We hire out and sell mowing machines to orchards and to contractors who keep road and river banks.
Our customers want a radio-controlled tracked mower, so that nobody has to stand on the slope.

1. Volume is 500 machines a year. It is a middle-priced product: cost matters, but a breakdown in hire costs us more.
2. It cuts 900 mm wide. The operator sets the cutting height by radio, anywhere from 30 to 200 mm, with 200 N of wet grass clinging to the cutting gear.
3. It works on banks of up to 50 degrees, up, down and across. It climbs 30 degrees at 2 km/h without resting, and reaches 5 km/h on the level.
4. Mean ground pressure stays under 15 kPa, as orchard ground is often wet.
5. To fit our trailers and pass under branches, it is at most 1,600 mm long, 1,450 mm wide and 750 mm high at any cutting height, and weighs no more than 400 kg.
6. It runs two hours between refills, far from any mains. Any battery system must be 24 V, to suit the 10 A chargers in our depots.
7. Radio range is 200 m. If the signal is lost, the machine stops.
8. Cutter tips stay within the 96.5 m/s of ANSI B71. The cutter stands still within 5 seconds of a stop command. There is a stop control on the machine, and nothing restarts by itself when it is released.
9. The front takes a push of 1,000 N from a tree or post without bending.
10. It lives outdoors in rain, dust and wet cuttings, and hits stones.
11. Depot mechanics change whatever wears with ordinary hand tools, using standard bearings and fasteners.

# The design

**What the bank asks**

I start with a design mass of 330 kg. On 30 degrees, with 12 % of the normal load for rolling resistance, the tracks must push 330 × 9.81 × (0.50 + 0.12 × 0.87) = 1.95 kN. The other hard numbers are the power for cutting and charging, which I take as 40 N m at 2,000 rpm, about 8.4 kW, and two hours without mains. That is 17 kWh. Lead batteries, which give about 30 Wh/kg when emptied in two hours, would weigh over 500 kg, more than the whole machine may. So a petrol engine cuts.

For the tracks I weigh hydrostatic drive against electric motors. Pumps would have to sit on the engine, and I want the engine to move with the deck, so pressure hoses would flex at every change of height. Electric drive needs only cables, steers finely by radio, and has brakes that close when power fails. The engine drives a 1,500 W generator by belt, and two 12 V, 32 Ah batteries in series cover the peaks.

**Where the cutter goes**

A deck ahead of the tracks would cut grass before it is flattened, but 900 mm of deck before over 1,500 mm of track breaks the length limit. The deck therefore hangs between the tracks. From the centre outward: 450 mm of cutter, 11 mm of air, 3 mm of deck wall, 6 mm of air and 180 mm of track make 650 mm, so the machine is 1,300 mm wide. The price is a flattened strip on each side, which the next pass must overlap.

The 608 cc vertical-shaft engine stands on the deck and carries the cutter on its own shaft. With the engine on the frame, a belt would have to follow 200 mm of deck travel. Now the lift raises about 94 kg, but no drive crosses the moving gap.

**Tracks**

Four road wheels a side, with gaps of 348, 276 and 348 mm between their axles, give 972 mm of ground contact. An even 324 mm would be 4.5 links of the track, and the wheels would cross its steel cores in pairs; these gaps let them cross one at a time. The pressure is 3,237 N / (2 × 0.972 × 0.18 m²) = 9.3 kPa. The wheels carry 405 N each on average, on two 6204 bearings. There is no suspension; at this speed I accept the harder ride.

The track's cords run at 114.6 mm radius on the sprocket, so 30 degrees asks 1,950 × 0.1146 / 2 = 112 N m a side. A 2,000 W motor at 5,000 rpm gives 3.8 N m; through 36:1 at 95 % that is 130 N m, with 200 N m at peak. The sprocket turns at 139 rpm, which is 6 km/h. The track pulls about 64 mm out from the gearbox face, so a flange bearing on a bolted outer plate carries the shaft's far end.

The idler sits in a welded fork on a sliding tube, pushed forward by an M16 screw. It draws back 40 mm to let the track off, and has 40 mm in hand for stretch.

**Lifting an engine by its deck**

Four cranks on the side rails carry the deck by drop links. A tie bar joins the two cranks on each side, and one linear actuator pushes it. Rams straight down to the deck would need 200 mm of stroke and more height; these need 108 mm. The knives travel from 24 to 224 mm above ground.

The worst force comes at the top, where the deck rises about 3.2 mm for each millimetre of ram: (94 × 9.81 + 200) × 3.2 / 2 = 1.8 kN each, against 4 kN rated. The screws lock themselves, and potentiometers let the relay board keep the rams in step.

The links slant, so they also pull the deck backward. At full height they run 140 mm along for 41 mm down, and each side pulls 561 × 140 / 41 = 1.9 kN. Two 20 mm hardened rods take this in self-aligning ball bushings. Bending is 1,900 N × 91 mm / 782 mm³, about 220 MPa. The press fit's notch and the engine's shaking come on top, so fatigue must still be worked out. A weld there would be the first thing to crack, so the rods are pressed into turned flanges. The flanges slide in slots until the rods suit the frame, and are then tightened.

**Cutter**

At a governed 2,000 rpm the tips run at 209 rad/s × 0.45 m = 94 m/s. A rigid blade would pass every stone's blow to the crankshaft. I use a tough, unhardened S355 bar with two hardened knives that swing back on shoulder bolts. Folded skids run 11 mm below the knives. The rims are open behind slit rubber flaps so that grass can enter and leave; the flaps must therefore stop thrown stones, which needs a test.

**Making 500 a year**

This volume pays for welding jigs and a few simple tools, not for large press dies. The frame is sawn square tube, and the track beams are 4.8 mm S355, laser cut and folded. Box, lid, guards and tank are folded DC01. The wheel dishes are the exception: sixteen a machine makes 8,000 a year, enough for one drawing die. The idlers are sand-cast iron, turned at tread and seats. Steelwork is powder coated; bearing seats and reamed holes are masked. Tracks, engine, gearmotors, actuators, bearings and all electrics but the relay board are bought.

**Power, fuel and stopping**

Batteries, driver, contactor and relay board share a box behind the engine, under a lid closed on foam. The stop button breaks the contactor's coil circuit. Then the track brakes close, the ignition is earthed, the fuel shuts off and the generator brakes the cutter through a resistor. The contactor holds itself in, so only the power button restarts it.

The tank has an outlet at each end, joined by a tee, to feed across a bank. Engine loom, generator cable and fuel hose hang in free loops long enough for the full lift.

**Building and servicing it**

The frame and box are welded in a jig and coated. Wheels, electrics and track drives follow, then lid and tank. The deck is built complete with engine, generator and cutter and comes in from below; guides, cranks and rams join it to the frame. Bumper and tracks go on last. Knives come off by one bolt each. For a new belt the cutter, its hub and the belt guard come off first; then the generator slides 19 mm forward in its slots.

**Check against the brief**

1. Cost: not costed; the parts list must be priced before release. Breakdowns in hire: an endurance run must show how rare they are.
2. Cut and height: met, 900 mm and 24 to 224 mm, with the 200 N of grass counted in the lift force.
3. Banks: to be tested. I estimate the centre of mass 72 mm behind the road wheels' middle and 270 mm up. The rear wheel stands 486 mm behind that middle, so the mower tips backward at atan(414 / 270) = 57 degrees, and at atan(414 / 298) = 54 with the deck raised and the centre of mass 298 mm up. Beams and tracks that ended 144 mm further forward would let it tip at 46 with the deck raised, short of the 50 asked. The motors therefore stand partly behind the box: its sides reach back round them, and the rear guard steps out over them. The price is a machine that turns less easily. These are static angles, and a jerk or a bump costs some degrees; tilting and braking tests must show a safe margin for jerks straight up and down at 50 degrees. Until they do, banks over 45 degrees must be mown across, where it tips at about 62 degrees with the deck raised, taken at the tracks' centre lines. Straight climbs of 50 degrees ask 156 N m a side, or 171 if the mass comes to 360 kg, above the rated 130, so they must be short; the gearmotor's maker must say how short. Grip at 50 degrees is to be tested, and may ask for spikes. Engines like this are commonly limited to about 25 degrees, so for its oil supply the maker must allow 50, or the engine must change. The 30 degree climb is still open on torque: it asks 112 of 130 N m, or 122 at 360 kg, and the rolling resistance is assumed. A pull test must settle it; 40:1 gearing would give 145 N m and still 5.4 km/h. The climb draws about 55 A, or 60 at 360 kg, while the generator gives 54, so the batteries lend a little. Long full-speed climbs drain them. Level speed is met, 6 km/h.
4. Ground pressure: met, 9.3 kPa, or 10 at 360 kg.
5. Size: met. Length is about 1,562 mm over shield and tracks, width 1,300 mm, and height 665 mm at the guide rods with the deck fully up. Mass: met at 330 kg; my sum by groups comes nearer 360, still inside 400.
6. Running time: to be tested. The tank holds 570 × 82 × 217 mm, about 10 litres; at some 3.8 litres an hour that is 2.6 hours. The 24 V, 10 A charging is met.
7. Radio range and loss of signal: to be tested. The receiver has a fail-safe and two aerials.
8. Tip speed: not shown yet. It is 94 m/s at 2,000 rpm, but the limit comes at 2,048 rpm; the highest speed without load must be measured, and the governor sealed to keep it below that. Stopping time: to be tested; I estimate 4 seconds. Stop button and restart lock: met by the circuit.
9. Front push: to be tested on the whole bumper. A push at the side of the loop, 535 mm out, puts 1,000 × (535 + 204) / 408 = 1.8 kN on one mount. If all of it comes through the lower tube, 1.8 kN × 65 mm / 630 mm³ gives 186 MPa in the mount's tail, against 235 for S235. But the loop's top stands 273 mm above that tube, and its 273 N m of twist isn't in the sum; this must be worked out before release, and may ask for thicker mounts. The weak spot is what stands ahead of the tube loop: near the middle a post meets the 1.9 mm sheet shield first, and at the sides the tracks. The shield needs a cross tube behind it, which isn't in the model yet, and the test must push on the tracks too.
10. Weather: to be tested. The lid's openings for fan and filter are the weak spots for water, and need hoods, still to be drawn.
11. Service: met for knives, belt, tracks and the UCF204 flange bearings, though the knives' shoulder bolts are mower parts. Missed for wheels, idlers, carrier rollers and the lift's pivots: their 6204 bearings and bronze bushes are standard, but pressed in, and need a press or puller. Depots must therefore stock wheels, idlers, rollers, cranks and links complete, with bearings and bushes already in them, and change them whole with hand tools; this ties up some money in spares. Whether you accept that is still to be asked; if not, the pressed seats must change.

design.py (build123d, millimetres) builds the pieces and their assembly, and ends with product, the parts list, where each made piece names the folder of its shop programs. Part 1 of 4:

FILE: design.py
"""Radio-controlled tracked mower: 608 cc engine, 900 mm cut, two electric track drives, deck lifted by two actuators.

x is forward, y to the left, z up; the origin lies on the ground, 72 ahead of the road wheels' middle.
"""

from collections import defaultdict
from functools import cache
from math import acos, asin, atan2, cos, degrees, dist, hypot, pi, radians, sin, sqrt, tan

from build123d import *


T1, T15, T2, T23, T3, T35 = 0.76, 1.52, 1.9, 2.28, 3.04, 3.42
T5, T6, T8, T10, T16 = 4.76, 6.35, 7.94, 9.53, 15.88
WALL, TUBE_R = 2.8, 5  # wall of all frame tubes
THIN_R, BEAM_R, PLATE_R = 2.5, 7, 8  # inside bend radii
CLEAR = {3: 3.4, 4: 4.5, 5: 5.5, 6: 6.6, 8: 9, 10: 11, 12: 13.5, 16: 17.5}
CLINCH_HOLE = {4: 5.4, 6: 8.7}
PITCH = {3: 0.5, 4: 0.7, 5: 0.8, 6: 1, 8: 1.25, 10: 1.5, 12: 1.75, 16: 2}
LEAD, SLIP = 0.5, 0.02  # lead-in of seats and shaft ends; play of a hub on its shaft
SIDES = {"right": -1, "left": 1}

# ---- Running gear
TRACK_X, TRACK_Y, TRACK_W, TRACK_LINKS = -72, 560, 180, 45  # TRACK_X: middle of the road wheels and of their beam
CARCASS, TREAD, CORD = 16, 14, 6.6  # CORD: depth of the steel cords under the inner face
SIPE, SIPE_YS = 2, (15, 41, 52, 63)  # grooves in the tread blocks
HORN_IN, HORN_OUT, HORN_H = 13, 31, 26
WHEEL_R = 66
WHEEL_Z = WHEEL_R + CARCASS + TREAD
WHEEL_XS = [TRACK_X + x for x in (-486, -138, 138, 486)]  # no two cross a core of the track at once
SPROCKET, SPROCKET_R, TOOTH_H, TEETH = (-706, 224), 108, 11, 10
IDLER, IDLER_R = (564, 230), 82
CARRIER_X, CARRIER_R, CARRIER_W, CARRIER_IN = -76, 47, 26, 36
BEAM_W, BEAM_H, BEAM_TOP = 140, 126, 192
BEAM_HALF, BEAM_TOP_HALF, BEAM_NECK = 532, 487, 12
SCALLOP_R, SCALLOP_H = 130, 26
BRG_BORE, BRG_D, BRG_W = 20, 47, 14  # 6204
SEAT_D, JOURNAL_D = 46.98, 19.99  # N7 for the ring that turns, g6 for the ring that stands
AXLE_TAP, AXLE_DRILL = 19, 24
SPACER_D, SPACER_BORE, SPACER_L = 28.575, 19.96, 5.6  # pressed on to the axle
RING_FLOAT, AXLE_PLAY = 0.15, 0.5  # at each side of an inner ring; at each end of an axle, until its bolts draw the cheeks in
HUB_D, HUB_SPIGOT, HUB_BORE, HUB_HALF = 57.15, 56, 41.275, 59
DISH_AT, DISH_DEPTH, DISH_R, DISH_HOLE = 34, 27, 7, HUB_SPIGOT + 0.2
IDLER_RIM, IDLER_RIM_IN, IDLER_WEB, IDLER_HUB_D, IDLER_HALF = 22, 68, 10, 68, 25
CARRIER_LIP, CARRIER_RECESS_D, CARRIER_RECESS, CARRIER_EDGE = 4, 72, 3, 2
CLIP_GROOVE_D, CLIP_GROOVE_W, CLIP_T = 49.5, 2, 1.75  # DIN 472 for a bore of 47
CARRIER_POST, CARRIER_POST_H, CARRIER_BAR, CARRIER_HOLE = 50.8, 101, 25.4, 25.5
FORK_X, FORK_H, FORK_HEEL = 445, 68, 18
FORK_IN = 2 * (IDLER_HALF + RING_FLOAT + SPACER_L + AXLE_PLAY)
GUIDE_TUBE, GUIDE_TUBE_X = (50.8, 38.1), (197, 405)
GUIDE_WALL = 2  # leaves the slider 2.3 of play, for the tubes' tolerance, seam and coat
SLIDER, SLIDER_X = (44.45, 31.75), 258
TENSION_Z = BEAM_TOP + GUIDE_TUBE[1] / 2
TENSION_SCREW, TENSION_TRAVEL = 120, FORK_X - GUIDE_TUBE_X[1]

# ---- Track drive
BRACKET_X, BRACKET_DEPTH, BRACKET_H = -499, 67, 85
BRACKET_BOLTS = [(-547, 220), (-547, 260)]
UCF_BOLTS, UCF_SIDE, UCF_FLANGE = 64, 86, 11  # flange bearing UCF204
MOTOR_Y = TRACK_Y - BEAM_W / 2 + T6
MOTOR_D, MOTOR_L, MOTOR_PILOT, MOTOR_PCD = 120, 205, 80, 104
MOTOR_PLUG_X, MOTOR_PLUG_L = 28, 26  # the plug stays under the box
SHAFT_D, SHAFT_SHOULDER, SHAFT_END = 25, 22, 118
DRIVE_HUB_L, DRIVE_HUB_SPIGOT, DRIVE_SET_SCREW = 62, 50, 16
DRIVE_HUB_STEP = TRACK_Y - T16 / 2 - MOTOR_Y - SHAFT_SHOULDER
DRIVE_KEY, DRIVE_KEY_DEPTH = (8, 7, 50), 4  # DIN 6885
RING_D, RING_L = 158.75, 16
OUTER_PLATE_Y = TRACK_Y + BEAM_W / 2 - 1.5 * T6

# ---- Frame
RAIL, RAIL_Y, RAIL_Z = 50.8, 370, 408
RAIL_OUT, RAIL_IN = RAIL_Y + RAIL / 2, RAIL_Y - RAIL / 2
BOX_FRONT, KNEE_X, NOSE_X = -420, 455, 565
NOSE_HALF = RAIL_Y - (NOSE_X - KNEE_X)
POST, POST_LEAN, POST_TOP = 38.1, 16, (408, 422)  # POST_TOP: y and z of its outer top edge
POST_XS = (BOX_FRONT + POST / 2, 431)
NOTCH_CUTTER = 9.525
FOOT_TOP, FOOT_L = BEAM_TOP - BEAM_NECK, 56
POST_DRAIN, CARRIER_DRAIN = 10, 25  # the posts are open at the top, and drain through what they stand on
SLEEVE_D, SLEEVE_PROUD, SLEEVE_HOLE = 22.225, 3, 22.5
CRUSH_D, CRUSH_WALL, CRUSH_HOLE = 14.287, 2.6, 14.5  # sleeves round the bolts that cross a rail

# ---- Lift
PIVOT_XS = (-207, 260)
CRANK_UP, CRANK_DOWN, LINK_RUN = (10, 94), (-108, -86), (116, -88)
CRANK_SWING = (-51, 20.9)  # 200 mm at the deck; the knives then cut at 24 to 224, and the skirt just clears the ground
CRANK_Y, BUSH_L, END_PLAY = RAIL_OUT + 5.2, 10, 0.2
LINK_Y = CRANK_Y - BUSH_L - END_PLAY
LINK_RING, LINK_RING_L, LINK_BUSH = 14, 12, 18  # a link turns on a hard ring that its bolt clamps
LINK_KNEE_R = 11  # passes 5.4 under the rail at full height
BIG_PIN, BIG_BUSH, PIN, BUSH, PIN_HOLE = 16, 22, 12, 16, 12.03
SLEEVE_BORE = 16.03
BUSH_OVER = 0.04  # bushes are s7 in seats of H7, and go in on a mandrel that sizes their bores
TIE_H, TIE_GAP = 32, BUSH_L + 2 * END_PLAY
TIE_L = PIVOT_XS[1] - PIVOT_XS[0]
TIE_X, TIE_Z = PIVOT_XS[0] + CRANK_UP[0], RAIL_Z + CRANK_UP[1]
RAM_REAR, RAM_FRONT, RAM_Z = -352, 10, 573
RAM_L = RAM_FRONT - RAM_REAR
RAM_MOTOR = (67, -21)  # axis of the actuator's motor, from its rear pin
ROD_Y, ROD_D, ROD_L, ROD_THREAD = 298, 19.97, 338, 24  # 20 h6 with its chrome
ROD_FLANGE_D, ROD_FLANGE_PCD, ROD_COLLAR_D, ROD_COLLAR = 100, 72, 28, 4
ROD_BOSS_D, ROD_BOSS_L, ROD_FOOT, ROD_SEAT, ROD_VENT = 32, 26, 22, 19.95, 16  # the rod is pressed into a boss under the deck
ROD_SLOT = 6  # the flanges slide across the deck until the rods suit the frame
RIB_L, RIB_H, RIB_YS = 540, 25, (ROD_Y - 22, ROD_Y + 22, CRANK_Y)  # under the deck, at rods and lugs
GUIDE_BOLTS, GUIDE_H, GUIDE_L, GUIDE_BASE, GUIDE_NOSE, GUIDE_FILLET = 60, RAIL, 84, 28, 23, 10
GUIDE_BUSH, GUIDE_BUSH_L, GUIDE_SEAT, GUIDE_LIP, GUIDE_LIP_D = 32, 45, 32.02, 2, 25  # H7 for a linear ball bushing 20 x 32 x 45
GUIDE_CLIP, GUIDE_GROOVE_W = (33.7, 26.5, 1.2), 1.3  # DIN 472 for a bore of 32

# ---- Deck and cutter
DECK_X, DECK_TOP, DECK_R, DECK_SHIFT, DECK_HALF = 42, 212, 545, 38, 464
DECK_UNDER, RIM_H = DECK_TOP - T35, 86
RIM_ANGLE = degrees(asin((DECK_HALF - T3) / DECK_R))
DECK_FLAT = DECK_R * cos(radians(RIM_ANGLE)) - DECK_SHIFT
MOUTH_ANGLE, MOUTH_H = 50, 56  # the rims are open behind the flaps, for the grass to come in and go out
SKID_W, SKID_R, SKID_SHORT = 28, 3.5, 2
SKIRT_T, SKIRT_H, SKIRT_ANGLE, SKIRT_FLAPS, STRIP_H, SKIRT_BOLT_DOWN = 6, 95, 54, 14, 22, 14
SKIRT_SLIT, SKIRT_SLIT_H, SKIRT_ABOVE = 3, 62, STRIP_H / 2
SKIRT_BOLTS = [(k + 0.5) * 2 * SKIRT_ANGLE / SKIRT_FLAPS - SKIRT_ANGLE for k in range(SKIRT_FLAPS)]
ENGINE_Z = DECK_TOP + T8
ENGINE_BOLTS, ENGINE_HOLE = (160, 196), 110
CRANKSHAFT_D, CRANKSHAFT_L, CRANKSHAFT_SHOULDER = 25.4, 80, 12
BLADE_BOLT, BLADE_BOLT_PITCH, BLADE_BOLT_L, BLADE_WASHER = 11.11, 1.27, 31.75, 4  # 7/16-20 UNF, as such shafts are tapped
ENGINE_KEY, ENGINE_KEY_DEPTH = (6.35, 6.35, 50), 3.2
PULLEY_TOP, PULLEY_L, PULLEY_HUB_D, PULLEY_RIM = ENGINE_Z - CRANKSHAFT_SHOULDER, 28, 44, 20
ENGINE_PULLEY_D, GENERATOR_PULLEY_D = 112, 90  # for a belt of 812 outside
VEE_TOP, VEE_DEPTH, VEE_ANGLE, BELT_H = 13, 12, 18, 8  # belt section A
BELT_Z = PULLEY_TOP - PULLEY_L + PULLEY_RIM / 2
BLADE_HUB_L, BLADE_HUB_D, BLADE_FLANGE_D, BLADE_FLANGE, BLADE_BOLTS = 33, 50, 100, 12, 74
BLADE_Z = PULLEY_TOP - PULLEY_L - BLADE_HUB_L - T8
CUT, KNIFE_AT, KNIFE_W, EDGE_L, EDGE_ANGLE = 900, 300, 60, 105, 30  # the knives
BAR_MIDDLE_R, BAR_END_R = 45, 26
KNIFE_PIN, KNIFE_PIN_L, KNIFE_THREAD, KNIFE_HOLE = 18, 5.4, 22, 18.4  # shoulder bolt M12
GENERATOR_X, GENERATOR_BOLTS = -205, (90, 196)
BELT_SLACK, BELT_TAKE_UP = 19, 25  # the generator's way forward and back in its slots
GENERATOR_SHAFT, GENERATOR_KEY, GENERATOR_KEY_DEPTH = 19, (6, 6, 22), 3.5
GENERATOR_FLANGE, DRAW_LUG_X, DRAW_BOLT_Z, DRAW_STUD_L = (136, 220, 14), -302, 14, 70
COVER_X, COVER_HALF, COVER_H, COVER_FOOT = (-306, -130), 140, 198, 22
COVER_BOLTS = [(x, s * (COVER_HALF + 12)) for x in (-280, -150) for s in (-1, 1)]
THROTTLE_AT, THROTTLE_BOLTS, THROTTLE_SWING = (-141, -132), [(-44, 15), (-20, 15)], 25
JUNCTION_AT, JUNCTION_BOLTS, JUNCTION_SPIGOT = (-245, -95), [(-33, 55), (33, 55)], 19
GUARD_X, GUARD_HALF, GUARD_H, GUARD_FOOT = (-324, 110), 63, 41, 22  # belt guard
GUARD_BOLTS = [(x, s * (GUARD_HALF + 13)) for x in (-312, -105) for s in (-1, 1)]

# ---- Bumper: y and z of the corners of its centre line
BUMPER_D, BUMPER_R = 38.1, 60
VALLEY, APEX, KNEE_OUT, KNEE_IN, HEEL = (0, 485), (535, 606), (535, 468), (415, 408), (335, 318)
SHIELD_FOOT, SHIELD_LEAN = (714, 403), 36
SHIELD_LOW, SHIELD_CREASE, SHIELD_HALF = 245, 126, 345
MOUNT_Y, MOUNT_BOLTS, STUB_D, STUB_Z = 204, 64, 31.75, 422
MOUNT_X = NOSE_X + RAIL / 2
BUMPER_X = MOUNT_X - BUMPER_D / 2
MOUNT_TAIL = 60  # width of the mount where it reaches down to the bar

# ---- Box and tank
BOX_REAR, BOX_HALF, BOX_UNDER, SEAM_Z, BOX_TOP, BOX_LIP = -700, 440, 312, 452, 616, 23
FLOOR_Z = BOX_UNDER + T23
LID_FRONT, LID_CREASE, LID_BROW = -425, -585, (BOX_REAR - T15, 503)
LID_SLOPE = atan2(BOX_TOP - LID_BROW[1], LID_CREASE - LID_BROW[0])
APRON = [(BOX_REAR, SEAM_Z), (BOX_REAR, 320), (-790, 250), (-756, 148)]  # inner face of the rear guard, which steps out over the gearmotors
APRON_BOLT, EAR_BOLT_Y, EAR_BOLT_UP, EAR_IN = (-684, 423), 380, 24, 290
HINGE_Y, HINGE_X, HINGE_Z, HINGE_STUD, HINGE_STUDS = 281, -423, BOX_TOP + 5, 15, 36
LATCH_Y, LATCH_Z, KEEPER_Z, LATCH_SCREWS, KEEPER_SCREWS, LATCH_PIVOT = 312, 408, 486, 32, 18, (11, -28)
PANEL_UP, PANEL_FIRST, PANEL_PITCH = 95, 131, 119
PANEL_YS = [PANEL_FIRST - k * PANEL_PITCH for k in range(5)]  # socket, stop, meter, lamp, button
SOCKET_CUT, SOCKET_SCREWS, METER_CUT, STOP_D, BUTTON_D = (28, 20), 40, (46, 27), 22, 19
FAN_AT, FAN_SCREWS = (-528, 534), 105
FILTER_AT, FILTER_SCREWS = (-487, 530), 82.5
PORT_ATS, PORT_SCREWS, PORT_CUT = [(-572, 546), (-572, 491)], 36, (20, 12)
RATING_AT, RATING, RATING_RIVETS = (-622, 404), (102, 69), (92, 59)
TANK_HALF, TANK_DEPTH, TANK_Z, TANK_EAR = 285, 84, (370, 590), 26
TANK_BOLTS = [(s * (TANK_HALF + 14), z) for s in (-1, 1) for z in (450, 570)]
NECK_AT, NECK_D, NECK_BORE, NECK_H, NECK_THREAD = (-364, 245), 45, 37, 30, 14
TAP_X, TAP_Y, TEE_Y = -352, 255, 176  # an outlet at each end, for mowing across a bank
BOSS_D, BOSS_H = 22, 14
WALL_HOLES = {"right lift": (-400, 575, 16), "left lift": (400, 575, 16), "engine": (-340, 480, 32), "generator": (-340, 525, 20)}  # y, z, thread
EQUALISER_AT, EQUALISER_SCREWS = (360, 533), 93
FLOOR_GLANDS, FLOOR_GLAND = [(-664, s * 160) for s in (-1, 1)], 25
AERIAL_AT, AERIAL_STUD = (-412, 510), 12  # y and z, high on the front wall: it looks ahead, aside and up
WHIP_AT, WHIP_L = (-668, 60), 80  # a second aerial reaches 78 into the rear guard's opening, and looks back
DRAINS = [(x, s * 428) for x in (-680, -440) for s in (-1, 1)]
SEAL, SEAL_GAP, SEAL_Y, LEDGE_H = (10, 5), 3.5, 432, 14  # foam all round the lid, squeezed by 30 %
SEAL_Z, SILL_Z, SEAL_HALF = BOX_TOP - T15 - SEAL_GAP, SEAM_Z - SEAL_GAP, SEAL_Y - SEAL[0] / 2
SILL_W, SILL_RELIEF, JAMB_TOP = 16, 2, 604  # box and lid are folded inward along their seam, and the corners welded shut

# ---- Inside the box, all of it: x and y of each unit, and its screws from there
BATTERY, BATTERY_X, TERMINAL_Y, CLAMP_BOLTS = (77, 267, 170), -560, 110, 176
BOARD, BOARD_AT, STANDOFF_L = (130, 180, 1.6), (-603, 330), 12
BOARD_HOLES = [(s * 60, y) for s in (-1, 1) for y in (-85, 15, 85)]
UNITS = {
    "Motor driver": ((-600, -320), [(x, y) for x in (-64, 64) for y in (-80, 80)]),
    "Breaker": ((-486, -190), [(-46, 0), (46, 0)]),
    "Contactor": ((-475, -275), [(-32, 0), (32, 0)]),
    "Bus block": ((-475, -368), [(0, -48), (0, 48)]),
    "Starter solenoid": ((-475, 190), [(-32, 0), (32, 0)]),
    "Starter fuse": ((-580, 190), [(-46, 0), (46, 0)]),
    "Regulator": ((-480, 290), [(0, -46), (0, 46)]),
    "Receiver": ((-480, 395), [(-30, 0), (30, 0)]),
    "Brake resistor": ((-456, 75), [(0, -49), (0, 49)]),
}
UNIT_FOOT = 4
HEADERS = {  # the relay board's plugs, from its middle
    "supply": (30, 80), "right lift": (57, 48), "left lift": (57, -18), "starter": (57, -66), "ignition": (-20, -82),
    "brake": (-44, -82), "lid": (-58, 68), "fan": (-58, 55), "receiver": (-58, -10),
}


# ================================================================ Sketch helpers
ON_FLOOR = (Align.CENTER, Align.CENTER, Align.MIN)
HANGING = (Align.CENTER, Align.CENTER, Align.MAX)


def outline(corners):
    """A face through corners (x, y) or (x, y, radius)."""
    face = Face(Wire.make_polygon([c[:2] for c in corners]))
    for x, y, radius in (c for c in corners if len(c) == 3):
        face = face.fillet_2d(radius, [face.vertices().sort_by_distance((x, y, 0))[0]])
    return face if face.normal_at().Z > 0 else -face


def folded(line, t, radius):
    """The section of a folded sheet: it lies to the left of the line, and each corner has this inside radius."""
    ways = [(Vector(b) - Vector(a)).normalized() for a, b in zip(line, line[1:])]
    near, far = [], []
    for point, a, b in zip(line, ways[:1] + ways, ways + ways[-1:]):
        shift = Vector(-a.Y - b.Y, a.X + b.X) * (t / (1 + a.dot(b)))
        turn = a.cross(b).Z
        radii = ((radius + t,), (radius,))[:: 1 if turn > 0 else -1] if abs(turn) > 1e-6 else ((), ())
        near.append((*point, *radii[0]))
        far.append((point[0] + shift.X, point[1] + shift.Y, *radii[1]))
    return outline(near + far[::-1])


def flange(start, end, out, toward, t, radius, angle, width):
    """A flange on the edge start-end of a sheet's outer face: it runs out, folds by angle and goes on for width."""
    centre, a = Vector(0, radius + t), radians(angle)
    arc = lambda r, f: centre + Vector(sin(a * f), -cos(a * f)) * r
    run = Vector(cos(a), sin(a)) * width
    tip = [arc(radius + t, 1), arc(radius + t, 1) + run, arc(radius, 1) + run, arc(radius, 1)]
    edges = [Edge.make_three_point_arc(arc(r, 0), arc(r, 0.5), arc(r, 1)) for r in (radius, radius + t)]
    edges += [Edge.make_line(p, q) for p, q in [*zip(tip, tip[1:]), (arc(radius, 0), arc(radius + t, 0))]]
    plane = Plane(start, x_dir=out, z_dir=Vector(out).cross(Vector(toward)))
    return Solid.extrude(plane * Face(Wire(edges)), Vector(end) - Vector(start))


def wrap(circles):
    """For circles (x, y, r) in anticlockwise order: the bearing at which a band comes on to each, and at which it leaves."""
    leaves = [atan2(b[1] - a[1], b[0] - a[0]) - acos((a[2] - b[2]) / dist(a[:2], b[:2])) for a, b in zip(circles, circles[1:] + circles[:1])]
    return [(on, on + (off - on) % (2 * pi)) for on, off in zip(leaves[-1:] + leaves, leaves)]


def band(circles, grow=0):
    """The face inside a band round these circles."""
    arcs = [[Vector(x + (r + grow) * cos(a), y + (r + grow) * sin(a)) for a in (on, (on + off) / 2, off)] for (x, y, r), (on, off) in zip(circles, wrap(circles))]
    return Face(Wire([e for a, b in zip(arcs, arcs[1:] + arcs[:1]) for e in (Edge.make_three_point_arc(*a), Edge.make_line(a[2], b[0]))]))


def tube_section(w, h, wall):
    with BuildSketch() as section:
        RectangleRounded(w, h, TUBE_R)
        RectangleRounded(w - 2 * wall, h - 2 * wall, TUBE_R - wall, mode=Mode.SUBTRACT)
    return section.sketch


def grid(w, h, about=(0, 0)):
    return [(about[0] + a * w / 2, about[1] + b * h / 2) for a in (-1, 1) for b in (-1, 1)]


def ring(d, count, first=0):
    return [(d / 2 * cos(radians(first + k * 360 / count)), d / 2 * sin(radians(first + k * 360 / count))) for k in range(count)]


def less(point, origin):
    return tuple(a - b for a, b in zip(point, origin))


def rim_edges(part, d):
    """The circular edges of this diameter at the two ends of a turned piece."""
    groups = part.edges().filter_by(GeomType.CIRCLE).filter_by(lambda e: abs(2 * e.radius - d) < 1e-3).group_by(Axis.Z)
    return groups[0] + groups[-1]


TRACK_CIRCLES = [(*SPROCKET, SPROCKET_R), (WHEEL_XS[0], WHEEL_Z, WHEEL_R), (WHEEL_XS[-1], WHEEL_Z, WHEEL_R), (*IDLER, IDLER_R)]
TOP_RUN = wrap(TRACK_CIRCLES)[0][0]
CARRIER_Z = SPROCKET[1] + (SPROCKET_R - CARRIER_R - (CARRIER_X - SPROCKET[0]) * cos(TOP_RUN)) / sin(TOP_RUN)


def track_station(link):
    """Where this link lies on the track's inner face, counted from the back of the sprocket; z points outward."""
    runs = []
    for (x, z, r), (on, off), after in zip(TRACK_CIRCLES, wrap(TRACK_CIRCLES), TRACK_CIRCLES[1:] + TRACK_CIRCLES[:1]):
        runs.append((x, z, r, on, (off - on) * (r + CORD), sqrt(dist((x, z), after[:2]) ** 2 - (r - after[2]) ** 2)))
    length = sum(run[4] + run[5] for run in runs)
    s = (link * length / TRACK_LINKS + (pi - TOP_RUN) % (2 * pi) * (SPROCKET_R + CORD)) % length
    for x, z, r, on, arc, straight in runs:
        if s <= arc + straight:
            a, ahead = on + min(s, arc) / (r + CORD), max(s - arc, 0)
            out, along = Vector(cos(a), 0, sin(a)), Vector(-sin(a), 0, cos(a))
            return Plane(Vector(x, 0, z) + out * r + along * ahead, x_dir=along, z_dir=out).location
        s -= arc + straight


def lift_at(swing):
    """How far the deck rises and the actuators run out when the cranks have turned by swing."""
    a = radians(swing)
    up, down = [(x * cos(a) + z * sin(a), z * cos(a) - x * sin(a)) for x, z in (CRANK_UP, CRANK_DOWN)]
    drop = sqrt(hypot(*LINK_RUN) ** 2 - (CRANK_DOWN[0] + LINK_RUN[0] - down[0]) ** 2)
    return down[1] - drop - CRANK_DOWN[1] - LINK_RUN[1], hypot(RAM_L + up[0] - CRANK_UP[0], up[1] - CRANK_UP[1]) - RAM_L


# ================================================================ Frame
@cache
def make_side_rail():
    length = KNEE_X - BOX_FRONT
    with BuildPart() as rail:
        extrude(Plane.YZ * tube_section(RAIL, RAIL, WALL), length + RAIL)
        split(bisect_by=Plane((length, 0, 0), z_dir=(cos(pi / 8), -sin(pi / 8), 0)), keep=Keep.BOTTOM)
        with BuildSketch(Plane.XZ):
            with Locations([(x - BOX_FRONT, 0) for x in PIVOT_XS]):
                Circle(SLEEVE_HOLE / 2)
            with Locations([(DECK_X - BOX_FRONT + s * GUIDE_BOLTS / 2, 0) for s in (-1, 1)]):
                Circle(CRUSH_HOLE / 2)
        extrude(amount=RAIL, both=True, mode=Mode.SUBTRACT)
    return rail.part


def mitred_rail(length, holes=()):
    with BuildPart() as rail:
        extrude(Plane.YZ * tube_section(RAIL, RAIL, WALL), length / 2 + RAIL, both=True)
        for s in (-1, 1):
            split(bisect_by=Plane((s * length / 2, 0, 0), z_dir=(s * cos(pi / 8), -sin(pi / 8), 0)), keep=Keep.BOTTOM)
        for x in holes:
            with Locations(Plane.XZ.location * Pos(x, 0)):
                Cylinder(CRUSH_HOLE / 2, 2 * RAIL, mode=Mode.SUBTRACT)
    return rail.part


CORNER_L = (NOSE_X - KNEE_X) * sqrt(2)
MOUNT_HOLES = [s * MOUNT_Y + k * MOUNT_BOLTS / 2 for s in (-1, 1) for k in (-1, 1)]


@cache
def make_corner_rail():
    return mitred_rail(CORNER_L)


@cache
def make_front_rail():
    return mitred_rail(2 * NOSE_HALF, MOUNT_HOLES)


POST_L = (POST_TOP[1] - FOOT_TOP) / cos(radians(POST_LEAN))
POST_Y = POST_TOP[0] + POST_L * sin(radians(POST_LEAN)) - POST / 2 / cos(radians(POST_LEAN))
POST_PLACE = Pos(0, POST_Y, FOOT_TOP) * Rot(POST_LEAN, 0, 0)
POST_END = POST_L - POST / 2 * tan(radians(POST_LEAN))
FOOT_DRAIN_AT = round(TRACK_Y - BEAM_W / 2 - POST_Y)


@cache
def make_post():
    """Leans in from its foot; the notch takes the rail's outer corner."""
    level = POST_PLACE.inverse()
    with BuildPart() as post:
        extrude(Plane.XY.offset(-POST) * tube_section(POST, POST, WALL), POST + POST_END)
        with Locations(level * Pos(0, POST_Y, FOOT_TOP)):
            Box(2 * POST, 3 * POST, 2 * POST, align=HANGING, mode=Mode.SUBTRACT)
        with BuildSketch(Plane(level * Plane.YZ.location)):
            with Locations((RAIL_Y - RAIL / 2, RAIL_Z + RAIL / 2)):
                RectangleRounded(2 * RAIL, 2 * RAIL, NOTCH_CUTTER / 2)
        extrude(amount=POST, both=True, mode=Mode.SUBTRACT)
    return post.part


def plain_tube(w, h, wall, length):
    with BuildPart() as tube:
        extrude(tube_section(w, h, wall), length)
    return tube.part


@cache
def make_post_foot():
    """It starts at the beam; its x is up, and the drain lies under the post."""
    with BuildPart() as foot:
        add(plain_tube(POST, POST, WALL, FOOT_L))
        with BuildSketch(Plane.YZ):
            with Locations((0, FOOT_DRAIN_AT)):
                Circle(POST_DRAIN / 2)
        extrude(amount=POST, mode=Mode.SUBTRACT)
    return foot.part


@cache
def make_pivot_sleeve():
    with BuildPart() as sleeve:
        Cylinder(SLEEVE_D / 2, RAIL + SLEEVE_PROUD, align=ON_FLOOR)
        Hole(SLEEVE_BORE / 2)
        chamfer(rim_edges(sleeve, SLEEVE_BORE), LEAD)
    return sleeve.part


@cache
def make_crush_sleeve():
    return sleeve(CRUSH_D - 2 * CRUSH_WALL, CRUSH_D, RAIL)


@cache
def make_actuator_bracket():
    """Its origin is the actuator's rear pin."""
    low = RAIL_Z - RAIL / 2 - RAM_Z
    with BuildPart() as bracket:
        with BuildSketch():
            add(band([(-14, low + 4, 4), (0, low + 4, 4), (46, low + 50, 4), (0, 0, 13)]))
            Circle(PIN_HOLE / 2, mode=Mode.SUBTRACT)
        extrude(amount=T10 / 2, both=True)
    return bracket.part


@cache
def make_track_beam():
    """Its origin is the middle of its top face; the flange at +y is the outer one."""
    half = BEAM_W / 2
    with BuildPart() as beam:
        extrude(Plane.YZ * folded([(half, -BEAM_H), (half, 0), (-half, 0), (-half, -BEAM_H)], T5, BEAM_R), BEAM_HALF, both=True)
        for s in (-1, 1):
            with Locations((s * BEAM_HALF, 0, 0)):
                Box(2 * (BEAM_HALF - BEAM_TOP_HALF), 2 * BEAM_W, 2 * BEAM_NECK, mode=Mode.SUBTRACT)
            with BuildSketch(Plane.XZ):
                Polygon((s * BEAM_TOP_HALF, -BEAM_NECK), (s * BEAM_HALF, -BEAM_NECK), (s * BEAM_HALF, -BEAM_H), align=None)
            extrude(amount=BEAM_W, dir=(0, 1, 0), mode=Mode.SUBTRACT)
            with BuildSketch():  # room for the fork when the track is slackened
                with Locations((s * BEAM_TOP_HALF, 0)):
                    RectangleRounded(26, 88, 5)
            extrude(amount=-T5, mode=Mode.SUBTRACT)
        Hole(CARRIER_DRAIN / 2, T5)
        fillet(beam.edges().filter_by(Axis.Y).group_by(Axis.Z)[0], 8)
        with BuildSketch(Plane.XZ):
            with Locations([((a + b) / 2 - TRACK_X, SCALLOP_H - BEAM_H - SCALLOP_R) for a, b in zip(WHEEL_XS, WHEEL_XS[1:])]):
                Circle(SCALLOP_R)
            with Locations([(x - TRACK_X, WHEEL_Z - BEAM_TOP) for x in WHEEL_XS]):
                Circle(10.5 / 2)
        extrude(amount=BEAM_W, both=True, mode=Mode.SUBTRACT)
    return beam.part


@cache
def make_drive_bracket():
    """The outer plate is bolted to one cheek; the motor plate is plug welded through the other."""
    half = BEAM_W / 2
    with BuildPart() as bracket:
        extrude(folded([(-BRACKET_DEPTH, -half), (0, -half), (0, half), (-BRACKET_DEPTH, half)], T6, PLATE_R), BRACKET_H)
        with BuildSketch(Plane.XZ):
            with Locations([less(p, (BRACKET_X, BEAM_TOP)) for p in BRACKET_BOLTS]):
                Circle(CLEAR[10] / 2)
        extrude(amount=BEAM_W, both=True, mode=Mode.SUBTRACT)
    return bracket.part


@cache
def make_motor_plate():
    low, front = BEAM_TOP - SPROCKET[1], BRACKET_X - T6 - PLATE_R - 1 - SPROCKET[0]
    with BuildPart() as plate:
        with BuildSketch():
            add(outline([(-72, -72, 70), (36, -72, 30), (132, low, 10), (front, low), (front, low + BRACKET_H, 5), (36, 72, 30), (-72, 72, 70)]))
            Circle((MOTOR_PILOT + 0.4) / 2, mode=Mode.SUBTRACT)
            with Locations(ring(MOTOR_PCD, 4, 45)):
                Circle(CLEAR[8] / 2, mode=Mode.SUBTRACT)
        extrude(amount=T8 / 2, both=True)
    return plate.part


@cache
def make_outer_plate():
    with BuildPart() as plate:
        with BuildSketch():
            add(outline([(-49, -49, 8), (74, -49, 8), (100, -22, 8), (178, -22, 4), (178, 51, 4), (-49, 51, 8)]))
            with Locations(grid(UCF_BOLTS, UCF_BOLTS) + [less(p, SPROCKET) for p in BRACKET_BOLTS]):
                Circle(CLEAR[10] / 2, mode=Mode.SUBTRACT)
        extrude(amount=T6 / 2, both=True)
    return plate.part


# ================================================================ Running gear
@cache
def make_track():
    half = TRACK_W / 2
    with BuildPart() as tread_block:
        with BuildSketch(Plane.XY.offset(CARCASS - 10)):
            Polygon((-31, 0), (31, 0), (31, 30), (20, 42), (23, half - 1), (-23, half - 1), (-20, 42), (-31, 30), align=None)
        with BuildSketch(Plane.XY.offset(CARCASS + TREAD)):
            Polygon((-22, 7), (22, 7), (22, 22), (10, 34), (9, half - 17), (-9, half - 17), (-10, 34), (-22, 22), align=None)
        loft(ruled=True)
        with Locations([Pos(0, y, CARCASS + TREAD) * Rot(45, 0, 0) for y in SIPE_YS]):
            Box(60, SIPE, SIPE, mode=Mode.SUBTRACT)
    with BuildPart() as horn:
        with BuildSketch(Plane.XY.offset(4)):
            Rectangle(28, HORN_OUT - HORN_IN)
        with BuildSketch(Plane.XY.offset(-HORN_H)):
            Rectangle(15, HORN_OUT - HORN_IN - 6)
        loft(ruled=True)
    links = range(TRACK_LINKS)
    with BuildPart() as track:
        extrude(Plane.XZ * band(TRACK_CIRCLES, CARCASS), half, both=True)
        chamfer([e for f in track.faces().filter_by(Axis.Y) for e in f.edges()], 7)
        extrude(Plane.XZ * band(TRACK_CIRCLES), half, both=True, mode=Mode.SUBTRACT)
        with Locations([track_station(k + 0.5 + s / 4) * Pos(0, s) * Rot(0, 0, 90 - 90 * s) for k in links for s in (-1, 1)]):
            add(tread_block.part)
        with Locations([track_station(k + 0.5) * Pos(0, s * (HORN_IN + HORN_OUT) / 2) for k in links for s in (-1, 1)]):
            add(horn.part)
        with Locations([track_station(k) for k in links]):  # pockets between the steel cores, for the sprocket's teeth
            Box(36, 20, 2 * (TOOTH_H + 1), mode=Mode.SUBTRACT)
        split(bisect_by=Plane.XY)
    return track.part


@cache
def make_wheel_dish():
    with BuildPart() as dish:
        with BuildSketch(Plane.XZ):
            add(folded([(DISH_HOLE / 2, 0), (WHEEL_R, 0), (WHEEL_R, DISH_DEPTH)], T35, DISH_R))
        revolve(axis=Axis.Z)
    return dish.part


def bearing_bore(half):
    """Half the section of a hub's bore, with a seat and its lead-in at each end."""
    end = [(HUB_BORE / 2, half - BRG_W), (SEAT_D / 2, half - BRG_W), (SEAT_D / 2, half - LEAD), (SEAT_D / 2 + LEAD, half), (0, half)]
    return Plane.XZ * outline([(r, -z) for r, z in end[::-1]] + end)


@cache
def make_wheel_hub():
    with BuildPart() as hub:
        Cylinder(HUB_SPIGOT / 2, 2 * HUB_HALF)
        chamfer(rim_edges(hub, HUB_SPIGOT), LEAD)
        Cylinder(HUB_D / 2, 2 * DISH_AT)
        revolve(bearing_bore(HUB_HALF), Axis.Z, mode=Mode.SUBTRACT)
    return hub.part


def axle(middle_d, shoulder, end):
    """A bar between two bearing journals, tapped M10 at each end."""
    with BuildPart() as shaft:
        Cylinder(JOURNAL_D / 2, 2 * end)
        chamfer(rim_edges(shaft, JOURNAL_D), LEAD)
        Cylinder(middle_d / 2, 2 * shoulder)
        with Locations(Pos(0, 0, end), Pos(0, 0, -end) * Rot(180, 0, 0)):
            Cylinder(10 / 2, AXLE_TAP, align=HANGING, mode=Mode.SUBTRACT)
            Cylinder((10 - PITCH[10]) / 2, AXLE_DRILL, align=HANGING, mode=Mode.SUBTRACT)
    return shaft.part


WHEEL_AXLE = (CARRIER_BAR, HUB_HALF - BRG_W - RING_FLOAT, HUB_HALF + RING_FLOAT + SPACER_L)
IDLER_AXLE = (CARRIER_BAR, IDLER_HALF - BRG_W - RING_FLOAT, IDLER_HALF + RING_FLOAT + SPACER_L)
CARRIER_AXLE = (CARRIER_BAR, CARRIER_IN + CARRIER_LIP, CARRIER_IN + CARRIER_LIP + BRG_W - 0.3)


@cache
def make_wheel_axle():
    return axle(*WHEEL_AXLE)


@cache
def make_idler_axle():
    return axle(*IDLER_AXLE)


@cache
def make_carrier_axle():
    return axle(*CARRIER_AXLE)


def sleeve(bore, outside, length):
    with BuildPart() as tube:
        Cylinder(outside / 2, length, align=ON_FLOOR)
        Hole(bore / 2)
    return tube.part


@cache
def make_spacer():
    with BuildPart() as spacer:
        add(sleeve(SPACER_BORE, SPACER_D, SPACER_L))
        chamfer(rim_edges(spacer, SPACER_D)[-1], 2 * LEAD)
        chamfer(rim_edges(spacer, SPACER_BORE)[0], LEAD)
    return spacer.part


def idler_section(rim_stock=0, hub_stock=0):
    """Half the casting's section, with its draft."""
    top = [(0, IDLER_HALF + hub_stock), (IDLER_HUB_D / 2 - 1, IDLER_HALF + hub_stock), (IDLER_HUB_D / 2, IDLER_WEB / 2, 4),
           (IDLER_RIM_IN - 1, IDLER_WEB / 2, 3), (IDLER_RIM_IN, IDLER_RIM / 2), (IDLER_R + rim_stock, IDLER_RIM / 2)]
    crown = [(IDLER_R + rim_stock + 0.5, 0)] if rim_stock else []
    return Plane.XZ * outline(top + crown + [(c[0], -c[1], *c[2:]) for c in top[::-1]])


@cache
def make_idler():
    with BuildPart() as idler:
        revolve(idler_section(), Axis.Z)
        revolve(bearing_bore(IDLER_HALF), Axis.Z, mode=Mode.SUBTRACT)
    return idler.part


@cache
def make_fork_cheek():  # welded to a back plate, as the brake can't fold so deep a fork
    """Its origin is where the slider meets the fork's back."""
    x, z = less(IDLER, (FORK_X, TENSION_Z))
    with BuildPart() as cheek:
        with BuildSketch():
            add(outline([(0, -FORK_H / 2, 3), (FORK_HEEL, -FORK_H / 2), (x + 28, z - 22, 16), (x + 28, z + 32, 16), (FORK_HEEL, FORK_H / 2), (0, FORK_H / 2, 3)]))
            with Locations((x, z)):
                Circle(10.5 / 2, mode=Mode.SUBTRACT)
        extrude(amount=T6 / 2, both=True)
    return cheek.part


@cache
def make_fork_back():
    with BuildPart() as plate:
        with BuildSketch():
            Rectangle(FORK_IN, FORK_H)
        extrude(amount=T8)
    return plate.part


@cache
def make_guide_tube():
    return plain_tube(*GUIDE_TUBE, GUIDE_WALL, GUIDE_TUBE_X[1] - GUIDE_TUBE_X[0])


@cache
def make_slider():
    return plain_tube(*SLIDER, WALL, FORK_X - SLIDER_X)


@cache
def make_slider_cap():
    with BuildPart() as cap:
        with BuildSketch():
            RectangleRounded(SLIDER[0] - 4, SLIDER[1] - 4, 3)
            with Locations((12, 0)):  # vent
                Circle(2.5, mode=Mode.SUBTRACT)
        extrude(amount=T5)
    return cap.part


@cache
def make_screw_plate():
    with BuildPart() as plate:
        with BuildSketch():
            RectangleRounded(*GUIDE_TUBE, TUBE_R)
            Circle(CLEAR[16] / 2, mode=Mode.SUBTRACT)
        extrude(amount=T8)
    return plate.part


@cache
def make_carrier_post():
    with BuildPart() as post:
        extrude(tube_section(CARRIER_POST, CARRIER_POST, WALL), CARRIER_POST_H)
        with Locations(Pos(0, 0, CARRIER_Z - BEAM_TOP) * Rot(90, 0, 0)):
            Cylinder(CARRIER_HOLE / 2, 2 * CARRIER_POST, mode=Mode.SUBTRACT)
    return post.part


@cache
def make_carrier_roller():
    with BuildPart() as roller:
        Cylinder(CARRIER_R, CARRIER_W, align=ON_FLOOR)
        chamfer(roller.edges().filter_by(GeomType.CIRCLE), CARRIER_EDGE)
        Hole(HUB_BORE / 2)
        with Locations((0, 0, CARRIER_W)):
            Cylinder(SEAT_D / 2, CARRIER_W - CARRIER_LIP, align=HANGING, mode=Mode.SUBTRACT)
            Cylinder(CARRIER_RECESS_D / 2, CARRIER_RECESS, align=HANGING, mode=Mode.SUBTRACT)
        chamfer(rim_edges(roller, SEAT_D)[-1], LEAD)
        with Locations((0, 0, CARRIER_LIP + BRG_W + CLIP_T)):
            Cylinder(CLIP_GROOVE_D / 2, CLIP_GROOVE_W, align=HANGING, mode=Mode.SUBTRACT)
    return roller.part


@cache
def make_sprocket():
    with BuildPart() as sprocket:
        with BuildSketch():
            Circle(SPROCKET_R)
            with PolarLocations(SPROCKET_R, TEETH):
                add(outline([(-4, -16), (TOOTH_H, -7, 4), (TOOTH_H, 7, 4), (-4, 16)]))
            with PolarLocations(0, TEETH // 2):
                add(outline([(40, -12, 8), (68, -27, 8), (68, 27, 8), (40, 12, 8)]), mode=Mode.SUBTRACT)
            with PolarLocations(0, TEETH, 180 / TEETH):
                add(outline([(84, -13, 4), (96, -15, 4), (96, 15, 4), (84, 13, 4)]), mode=Mode.SUBTRACT)
            Circle((DRIVE_HUB_SPIGOT + 0.3) / 2, mode=Mode.SUBTRACT)
        extrude(amount=T16 / 2, both=True)
    return sprocket.part


@cache
def make_sprocket_ring():
    return sleeve(RING_D - 2 * T5, RING_D, RING_L)


def keyway_top(shaft_d, key, depth):
    return shaft_d / 2 - depth + key[1] + 0.3


def keyed_bore(shaft_d, key, depth):
    """A sliding bore with its keyway toward +x."""
    with BuildSketch() as bore:
        Circle((shaft_d + SLIP) / 2)
        Rectangle(keyway_top(shaft_d, key, depth), key[0] + SLIP, align=(Align.MIN, Align.CENTER))
    return bore.sketch


@cache
def make_sprocket_hub():
    with BuildPart() as hub:
        Cylinder(DRIVE_HUB_SPIGOT / 2, DRIVE_HUB_L, align=ON_FLOOR)
        Cylinder(HUB_D / 2, DRIVE_HUB_STEP, align=ON_FLOOR)
        Hole((SHAFT_D + SLIP) / 2)
        chamfer(rim_edges(hub, SHAFT_D + SLIP), LEAD)
        extrude(keyed_bore(SHAFT_D, DRIVE_KEY, DRIVE_KEY_DEPTH), DRIVE_HUB_L, mode=Mode.SUBTRACT)
        with Locations(Pos(0, 0, DRIVE_SET_SCREW) * Rot(0, 90, 0)):
            Cylinder(8 / 2, HUB_D, align=ON_FLOOR, mode=Mode.SUBTRACT)
    return hub.part


# ================================================================ Lift
@cache
def make_crank():
    with BuildPart() as crank:
        with BuildSketch():
            add(band([(0, 0, 28), (*CRANK_UP, 15), (*CRANK_DOWN, 16)]))
            Circle(BIG_BUSH / 2, mode=Mode.SUBTRACT)
            for spot, seat in ((CRANK_UP, BUSH), (CRANK_DOWN, LINK_BUSH)):
                with Locations(spot):
                    Circle(seat / 2, mode=Mode.SUBTRACT)
        extrude(amount=T8 / 2, both=True)
        chamfer([edge for hole in crank.faces().sort_by(Axis.Z)[-1].inner_wires() for edge in hole.edges()], LEAD)
    return crank.part


@cache
def make_drop_link():
    """Tapped M10 at its origin, bushed at the deck's end."""
    with BuildPart() as link:
        with BuildSketch():
            add(band([(0, 0, LINK_KNEE_R), (*LINK_RUN, 16)]))
            Circle(10 / 2, mode=Mode.SUBTRACT)
            with Locations(LINK_RUN):
                Circle(LINK_BUSH / 2, mode=Mode.SUBTRACT)
        extrude(amount=T8 / 2, both=True)
        chamfer(rim_edges(link, LINK_BUSH)[-1], LEAD)
    return link.part


@cache
def make_tie_bar():
    with BuildPart() as bar:
        with BuildSketch():
            with Locations((TIE_L / 2, 0)):
                RectangleRounded(TIE_L + TIE_H, TIE_H, 12)
            with Locations((0, 0), (TIE_L, 0)):
                Circle(PIN_HOLE / 2, mode=Mode.SUBTRACT)
        extrude(amount=T5 / 2, both=True)
    return bar.part


@cache
def make_tie_cap():
    with BuildPart() as cap:
        with BuildSketch():
            Rectangle(TIE_L - 40, TIE_GAP)
        extrude(amount=-T5)
    return cap.part


@cache
def make_tie_lug():
    """Its origin is the actuator's front pin."""
    low = TIE_Z + 4 - RAM_Z
    with BuildPart() as lug:
        with BuildSketch():
            add(band([(-12, low + 2, 2), (34, low + 2, 2), (0, 0, 15)]))
            Circle(PIN_HOLE / 2, mode=Mode.SUBTRACT)
        extrude(amount=T5 / 2, both=True)
    return lug.part


GUIDE_REACH = RAIL_IN - ROD_Y


@cache
def make_guide_block():
    """Its origin is on the rod's axis; its base lies on the rail, at +y."""
    half, neck = GUIDE_L / 2, GUIDE_REACH - GUIDE_BASE
    with BuildPart() as block:
        with BuildSketch():
            side = [(half, GUIDE_REACH, 2), (half, neck, 2), (GUIDE_NOSE, neck, GUIDE_FILLET), (GUIDE_NOSE, -GUIDE_NOSE, GUIDE_NOSE - 1)]
            add(outline(side + [(-x, y, r) for x, y, r in side[::-1]]))
        extrude(amount=GUIDE_H)
        with Locations((0, 0, GUIDE_H)):
            CounterBoreHole(GUIDE_LIP_D / 2, GUIDE_SEAT / 2, GUIDE_H - GUIDE_LIP)
        chamfer(rim_edges(block, GUIDE_SEAT)[-1], LEAD)
        with Locations((0, 0, GUIDE_LIP + GUIDE_BUSH_L)):
            Cylinder(GUIDE_CLIP[0] / 2, GUIDE_GROOVE_W, align=ON_FLOOR, mode=Mode.SUBTRACT)
        with BuildSketch(Plane.XZ):
            with GridLocations(GUIDE_BOLTS, 0, 2, 1), Locations((0, GUIDE_H / 2)):
                Circle(8 / 2)
        extrude(amount=-GUIDE_REACH, mode=Mode.SUBTRACT)
    return block.part


ROD_RELIEF_D, ROD_RELIEF = 13, 4


@cache
def make_guide_rod():
    with BuildPart() as rod:
        with BuildSketch(Plane.XZ):
            Polygon((0, -ROD_FOOT), (ROD_D / 2 - 1, -ROD_FOOT), (ROD_D / 2, 1 - ROD_FOOT), (ROD_D / 2, ROD_L - LEAD), (ROD_D / 2 - LEAD, ROD_L), (ROD_RELIEF_D / 2, ROD_L),
                    (ROD_RELIEF_D / 2, ROD_L + ROD_RELIEF), (8, ROD_L + ROD_RELIEF), (8, ROD_L + ROD_THREAD - 1.5), (6.5, ROD_L + ROD_THREAD), (0, ROD_L + ROD_THREAD), align=None)
        revolve(axis=Axis.Z)
    return rod.part


@cache
def make_rod_flange():
    """A turned collar stands where a weld would: hardened shaft can't be welded"""
    with BuildPart() as disc:
        Cylinder(ROD_FLANGE_D / 2, T10, align=ON_FLOOR)
        Cylinder(ROD_COLLAR_D / 2, T10 + ROD_COLLAR, align=ON_FLOOR)
        Cylinder(ROD_BOSS_D / 2, ROD_BOSS_L, align=HANGING)
        chamfer(rim_edges(disc, ROD_BOSS_D)[0], 2 * LEAD)
        with Locations((0, 0, T10 + ROD_COLLAR)):
            CounterBoreHole(ROD_VENT / 2, ROD_SEAT / 2, T10 + ROD_COLLAR + ROD_FOOT)
        chamfer(rim_edges(disc, ROD_SEAT)[-1], LEAD)
        with Locations(ring(ROD_FLANGE_PCD, 4)):
            Hole(CLEAR[8] / 2)
    return disc.part


# ================================================================ Deck and cutter
ROD_BOLTS = [(DECK_X + x, s * ROD_Y + y) for s in (-1, 1) for x, y in ring(ROD_FLANGE_PCD, 4)]
LUG_XS = [x + CRANK_DOWN[0] + LINK_RUN[0] for x in PIVOT_XS]
LUG_Z = RAIL_Z + CRANK_DOWN[1] + LINK_RUN[1]

@cache
def make_deck_top():
    """Its origin is on the blade's axis, in its underside."""
    axis = (DECK_X, 0)
    with BuildPart() as top:
        with BuildSketch():
            Rectangle(3 * DECK_R, 2 * DECK_HALF)
            for s in (-1, 1):
                with Locations((s * DECK_SHIFT, 0)):
                    Circle(DECK_R, mode=Mode.INTERSECT)
            Circle(ENGINE_HOLE / 2, mode=Mode.SUBTRACT)
            with Locations(grid(*ENGINE_BOLTS)):
                Circle(CLEAR[10] / 2, mode=Mode.SUBTRACT)
            with Locations([less(p, axis) for p in ROD_BOLTS]):
                SlotCenterToCenter(ROD_SLOT, CLEAR[8], rotation=90, mode=Mode.SUBTRACT)
            with Locations((0, -ROD_Y), (0, ROD_Y)):
                SlotCenterToCenter(ROD_SLOT, ROD_BOSS_D + 1, rotation=90, mode=Mode.SUBTRACT)
            with Locations([less(p, axis) for p in COVER_BOLTS + GUARD_BOLTS]):
                Circle(CLINCH_HOLE[6] / 2, mode=Mode.SUBTRACT)
            with Locations((GENERATOR_X - DECK_X + (BELT_SLACK - BELT_TAKE_UP) / 2, 0)):
                SlotCenterToCenter(BELT_SLACK + BELT_TAKE_UP, PULLEY_HUB_D + 8, mode=Mode.SUBTRACT)
                with Locations(grid(*GENERATOR_BOLTS)):
                    SlotCenterToCenter(BELT_SLACK + BELT_TAKE_UP, CLEAR[8], mode=Mode.SUBTRACT)
        extrude(amount=T35)
    return top.part


def rolled_band(inner, t, low, high, angle, hole):
    """A strip rolled about z, with the skirt's bolt holes at z = 0."""
    with BuildPart() as strip:
        with BuildSketch(Plane.XZ.rotated((0, 0, -angle))):
            with Locations((inner, low)):
                Rectangle(t, high - low, align=Align.MIN)
        revolve(axis=Axis.Z, revolution_arc=2 * angle)
        with Locations([Rot(0, 0, a) * Pos(inner, 0) * Rot(0, 90, 0) for a in SKIRT_BOLTS]):
            Cylinder(hole / 2, 4 * t, mode=Mode.SUBTRACT)
    return strip.part


RIM = (DECK_R - T3, T3, SKIRT_BOLT_DOWN - RIM_H, SKIRT_BOLT_DOWN, RIM_ANGLE)
SKIRT = (DECK_R, SKIRT_T, SKIRT_ABOVE - SKIRT_H, SKIRT_ABOVE, SKIRT_ANGLE)
STRIP = (DECK_R + SKIRT_T, T3, -STRIP_H / 2, STRIP_H / 2, SKIRT_ANGLE)
SKIRT_SLITS = [(a + b) / 2 for a, b in zip(SKIRT_BOLTS, SKIRT_BOLTS[1:])]


@cache
def make_deck_rim():
    with BuildPart() as rim:
        add(rolled_band(*RIM, CLEAR[6]))
        with BuildSketch(Plane.XZ.rotated((0, 0, -MOUTH_ANGLE))):
            with Locations((DECK_R, RIM[2])):
                Rectangle(4 * T3, 2 * MOUTH_H)
        revolve(axis=Axis.Z, revolution_arc=2 * MOUTH_ANGLE, mode=Mode.SUBTRACT)
    return rim.part


@cache
def make_skirt():
    with BuildPart() as skirt:
        add(rolled_band(*SKIRT, CLEAR[6]))
        with Locations([Rot(0, 0, a) * Pos(DECK_R, 0, SKIRT[2]) for a in SKIRT_SLITS]):
            Box(4 * SKIRT_T, SKIRT_SLIT, 2 * SKIRT_SLIT_H, mode=Mode.SUBTRACT)
    return skirt.part


@cache
def make_skirt_strip():
    return rolled_band(*STRIP, CLEAR[6])


@cache
def make_deck_side():
    """Its origin is on its upper, outer edge. The foot is a skid, which runs 11 below the knives."""
    wall, reach = RIM_H - SKID_R - T3, DECK_FLAT - SKID_SHORT
    with BuildPart() as side:
        Box(2 * DECK_FLAT, T3, wall, align=(Align.CENTER, Align.MAX, Align.MAX))
        add(flange((-reach, 0, -wall), (reach, 0, -wall), (0, 0, -1), (0, -1, 0), T3, SKID_R, 90, SKID_W - SKID_R - T3))
    return side.part


@cache
def make_deck_rib():
    half = RIB_L / 2
    with BuildPart() as rib:
        with BuildSketch():
            add(outline([(-half, 0), (-half, -8), (30 - half, -RIB_H, 20), (half - 30, -RIB_H, 20), (half, -8), (half, 0)]))
        extrude(amount=T5 / 2, both=True)
    return rib.part


@cache
def make_engine_plate():
    with BuildPart() as plate:
        with BuildSketch():
            RectangleRounded(270, 270, 30)
            Circle(ENGINE_HOLE / 2, mode=Mode.SUBTRACT)
            with Locations(grid(*ENGINE_BOLTS)):
                Circle(CLEAR[10] / 2, mode=Mode.SUBTRACT)
        extrude(amount=T8)
    return plate.part


@cache
def make_deck_lug():
    low = DECK_TOP - LUG_Z
    with BuildPart() as lug:
        with BuildSketch():
            add(outline([(-20, low), (20, low), (20, 17, 8), (-20, 17, 8)]))
            Circle(10 / 2, mode=Mode.SUBTRACT)
        extrude(amount=T8 / 2, both=True)
    return lug.part


@cache
def make_draw_lug():
    low = -DRAW_BOLT_Z
    with BuildPart() as lug:
        with BuildSketch():
            add(outline([(-20, low), (20, low), (20, 14, 8), (-20, 14, 8)]))
            Circle(CLEAR[8] / 2, mode=Mode.SUBTRACT)
        extrude(amount=T6)
    return lug.part


def vee_groove(d):
    """Corners (r, z) of a pulley's groove, about the belt's middle plane."""
    floor = VEE_TOP / 2 - VEE_DEPTH * tan(radians(VEE_ANGLE))
    return [(d / 2, -VEE_TOP / 2), (d / 2 - VEE_DEPTH, -floor), (d / 2 - VEE_DEPTH, floor), (d / 2, VEE_TOP / 2)]


def pulley(d, shaft_d, key, depth):
    with BuildPart() as wheel:
        Cylinder(d / 2, PULLEY_RIM, align=ON_FLOOR)
        Cylinder(PULLEY_HUB_D / 2, PULLEY_L, align=ON_FLOOR)
        revolve(Plane.XZ * Pos(0, PULLEY_RIM / 2) * outline(vee_groove(d)), Axis.Z, mode=Mode.SUBTRACT)
        Hole((shaft_d + SLIP) / 2)
        chamfer(rim_edges(wheel, shaft_d + SLIP), LEAD)
        extrude(keyed_bore(shaft_d, key, depth), PULLEY_L, mode=Mode.SUBTRACT)
    return wheel.part


ENGINE_PULLEY = (ENGINE_PULLEY_D, CRANKSHAFT_D, ENGINE_KEY, ENGINE_KEY_DEPTH)
GENERATOR_PULLEY = (GENERATOR_PULLEY_D, GENERATOR_SHAFT, GENERATOR_KEY, GENERATOR_KEY_DEPTH)


@cache
def make_engine_pulley():
    return pulley(*ENGINE_PULLEY)


@cache
def make_generator_pulley():
    return pulley(*GENERATOR_PULLEY)


@cache
def make_blade_hub():
    """Its bore takes the engine's 25.4 mm keyed shaft."""
    with BuildPart() as hub:
        Cylinder(BLADE_FLANGE_D / 2, BLADE_FLANGE, align=ON_FLOOR)
        Cylinder(BLADE_HUB_D / 2, BLADE_HUB_L, align=ON_FLOOR)
        Hole((CRANKSHAFT_D + SLIP) / 2)
        chamfer(rim_edges(hub, CRANKSHAFT_D + SLIP), LEAD)
        extrude(keyed_bore(CRANKSHAFT_D, ENGINE_KEY, ENGINE_KEY_DEPTH), BLADE_HUB_L, mode=Mode.SUBTRACT)
        with Locations(ring(BLADE_BOLTS, 2)):
            Hole(10 / 2)
    return hub.part


KNIFE_TIP = sqrt(CUT**2 - KNIFE_W**2) / 2 - KNIFE_AT


@cache
def make_cutter_bar():
    """The crankshaft's end centres it. It is of tough steel, and has no edge."""
    middle = (0, 0, BAR_MIDDLE_R)
    with BuildPart() as bar:
        with BuildSketch():
            add(band([(-KNIFE_AT, 0, BAR_END_R), middle, (KNIFE_AT, 0, BAR_END_R), middle]))
            Circle((CRANKSHAFT_D + 0.2) / 2, mode=Mode.SUBTRACT)
            for circle, d in ((BLADE_BOLTS, 10.5), (2 * KNIFE_AT, 12.3)):
                with Locations(ring(circle, 2)):
                    Circle(d / 2, mode=Mode.SUBTRACT)
        extrude(amount=T8)
    return bar.part


def knife_blank():
    with BuildPart() as blank:
        with BuildSketch():
            Circle(KNIFE_W / 2)
            Rectangle(KNIFE_TIP, KNIFE_W, align=(Align.MIN, Align.CENTER))
            Circle(KNIFE_HOLE / 2, mode=Mode.SUBTRACT)
        extrude(amount=T5)
    return blank.part


@cache
def make_knife():
    """It flies out at speed, and swings back under the bar when it strikes. Its second edge serves when the first is blunt."""
    with BuildPart() as knife:
        add(knife_blank())
        for s in (-1, 1):
            with BuildSketch(Plane.YZ.offset(KNIFE_TIP - EDGE_L)):
                Polygon((s * KNIFE_W / 2, 0), (s * (KNIFE_W / 2 - T5 / tan(radians(EDGE_ANGLE))), T5), (s * KNIFE_W / 2, T5), align=None)
            extrude(amount=EDGE_L, dir=(1, 0, 0), mode=Mode.SUBTRACT)
    return knife.part


COVER_NUTS = [(at[0] + x, at[1] + y) for at, spots in ((THROTTLE_AT, THROTTLE_BOLTS), (JUNCTION_AT, JUNCTION_BOLTS)) for x, y in spots]


def hat(half, height, foot, t):
    """A hat section on z = 0, as a sketch across x."""
    return Plane.YZ * folded([(half + foot, t), (half, t), (half, height), (-half, height), (-half, t), (-half - foot, t)], t, THIN_R)


@cache
def make_generator_cover():
    """Its origin is at its rear, on the deck."""
    length, bend = COVER_X[1] - COVER_X[0], THIN_R + T15
    with BuildPart() as cover:
        extrude(Pos(bend, 0) * hat(COVER_HALF, COVER_H, COVER_FOOT, T15), length - bend, dir=(1, 0, 0))
        add(flange((bend, 8 - COVER_HALF, COVER_H), (bend, COVER_HALF - 8, COVER_H), (-1, 0, 0), (0, 0, -1), T15, THIN_R, 90, COVER_H - 45))
        with BuildSketch(Plane.XZ):
            with Locations((length / 2, COVER_H / 2)), GridLocations(17, 56, 8, 3):
                SlotOverall(44, 7, rotation=90)
        extrude(amount=2 * COVER_HALF, both=True, mode=Mode.SUBTRACT)
        with Locations([(x - COVER_X[0], y, T15) for x, y in COVER_BOLTS]):
            Hole(CLEAR[6] / 2, T15)
        for d, spots in ((CLINCH_HOLE[6], COVER_NUTS), (JUNCTION_SPIGOT + 1, [JUNCTION_AT])):
            with Locations([(x - COVER_X[0], y, COVER_H) for x, y in spots]):
                Hole(d / 2, T15)
    return cover.part


@cache
def make_belt_guard():
    """Drawn upside down, with its origin on the blade's axis."""
    with BuildPart() as guard:
        extrude(Pos(GUARD_X[0] - DECK_X, 0) * hat(GUARD_HALF, GUARD_H, GUARD_FOOT, T15), GUARD_X[1] - GUARD_X[0], dir=(1, 0, 0))
        for x, s in zip(GUARD_X, (-1, 1)):  # its ends keep the cuttings off the belt
            add(flange((x - DECK_X, 7 - GUARD_HALF, GUARD_H), (x - DECK_X, GUARD_HALF - 7, GUARD_H), (s, 0, 0), (0, 0, -1), T15, THIN_R, 90, GUARD_H - 6))
        with Locations([(x - DECK_X, y, T15) for x, y in GUARD_BOLTS]):
            Hole(CLEAR[6] / 2, T15)
        with Locations((0, 0, GUARD_H)):
            Hole(BLADE_HUB_D / 2 + 3, T15)
    return guard.part


# ================================================================ Bumper
def unit(a, b):
    return (Vector(b) - Vector(a)).normalized()
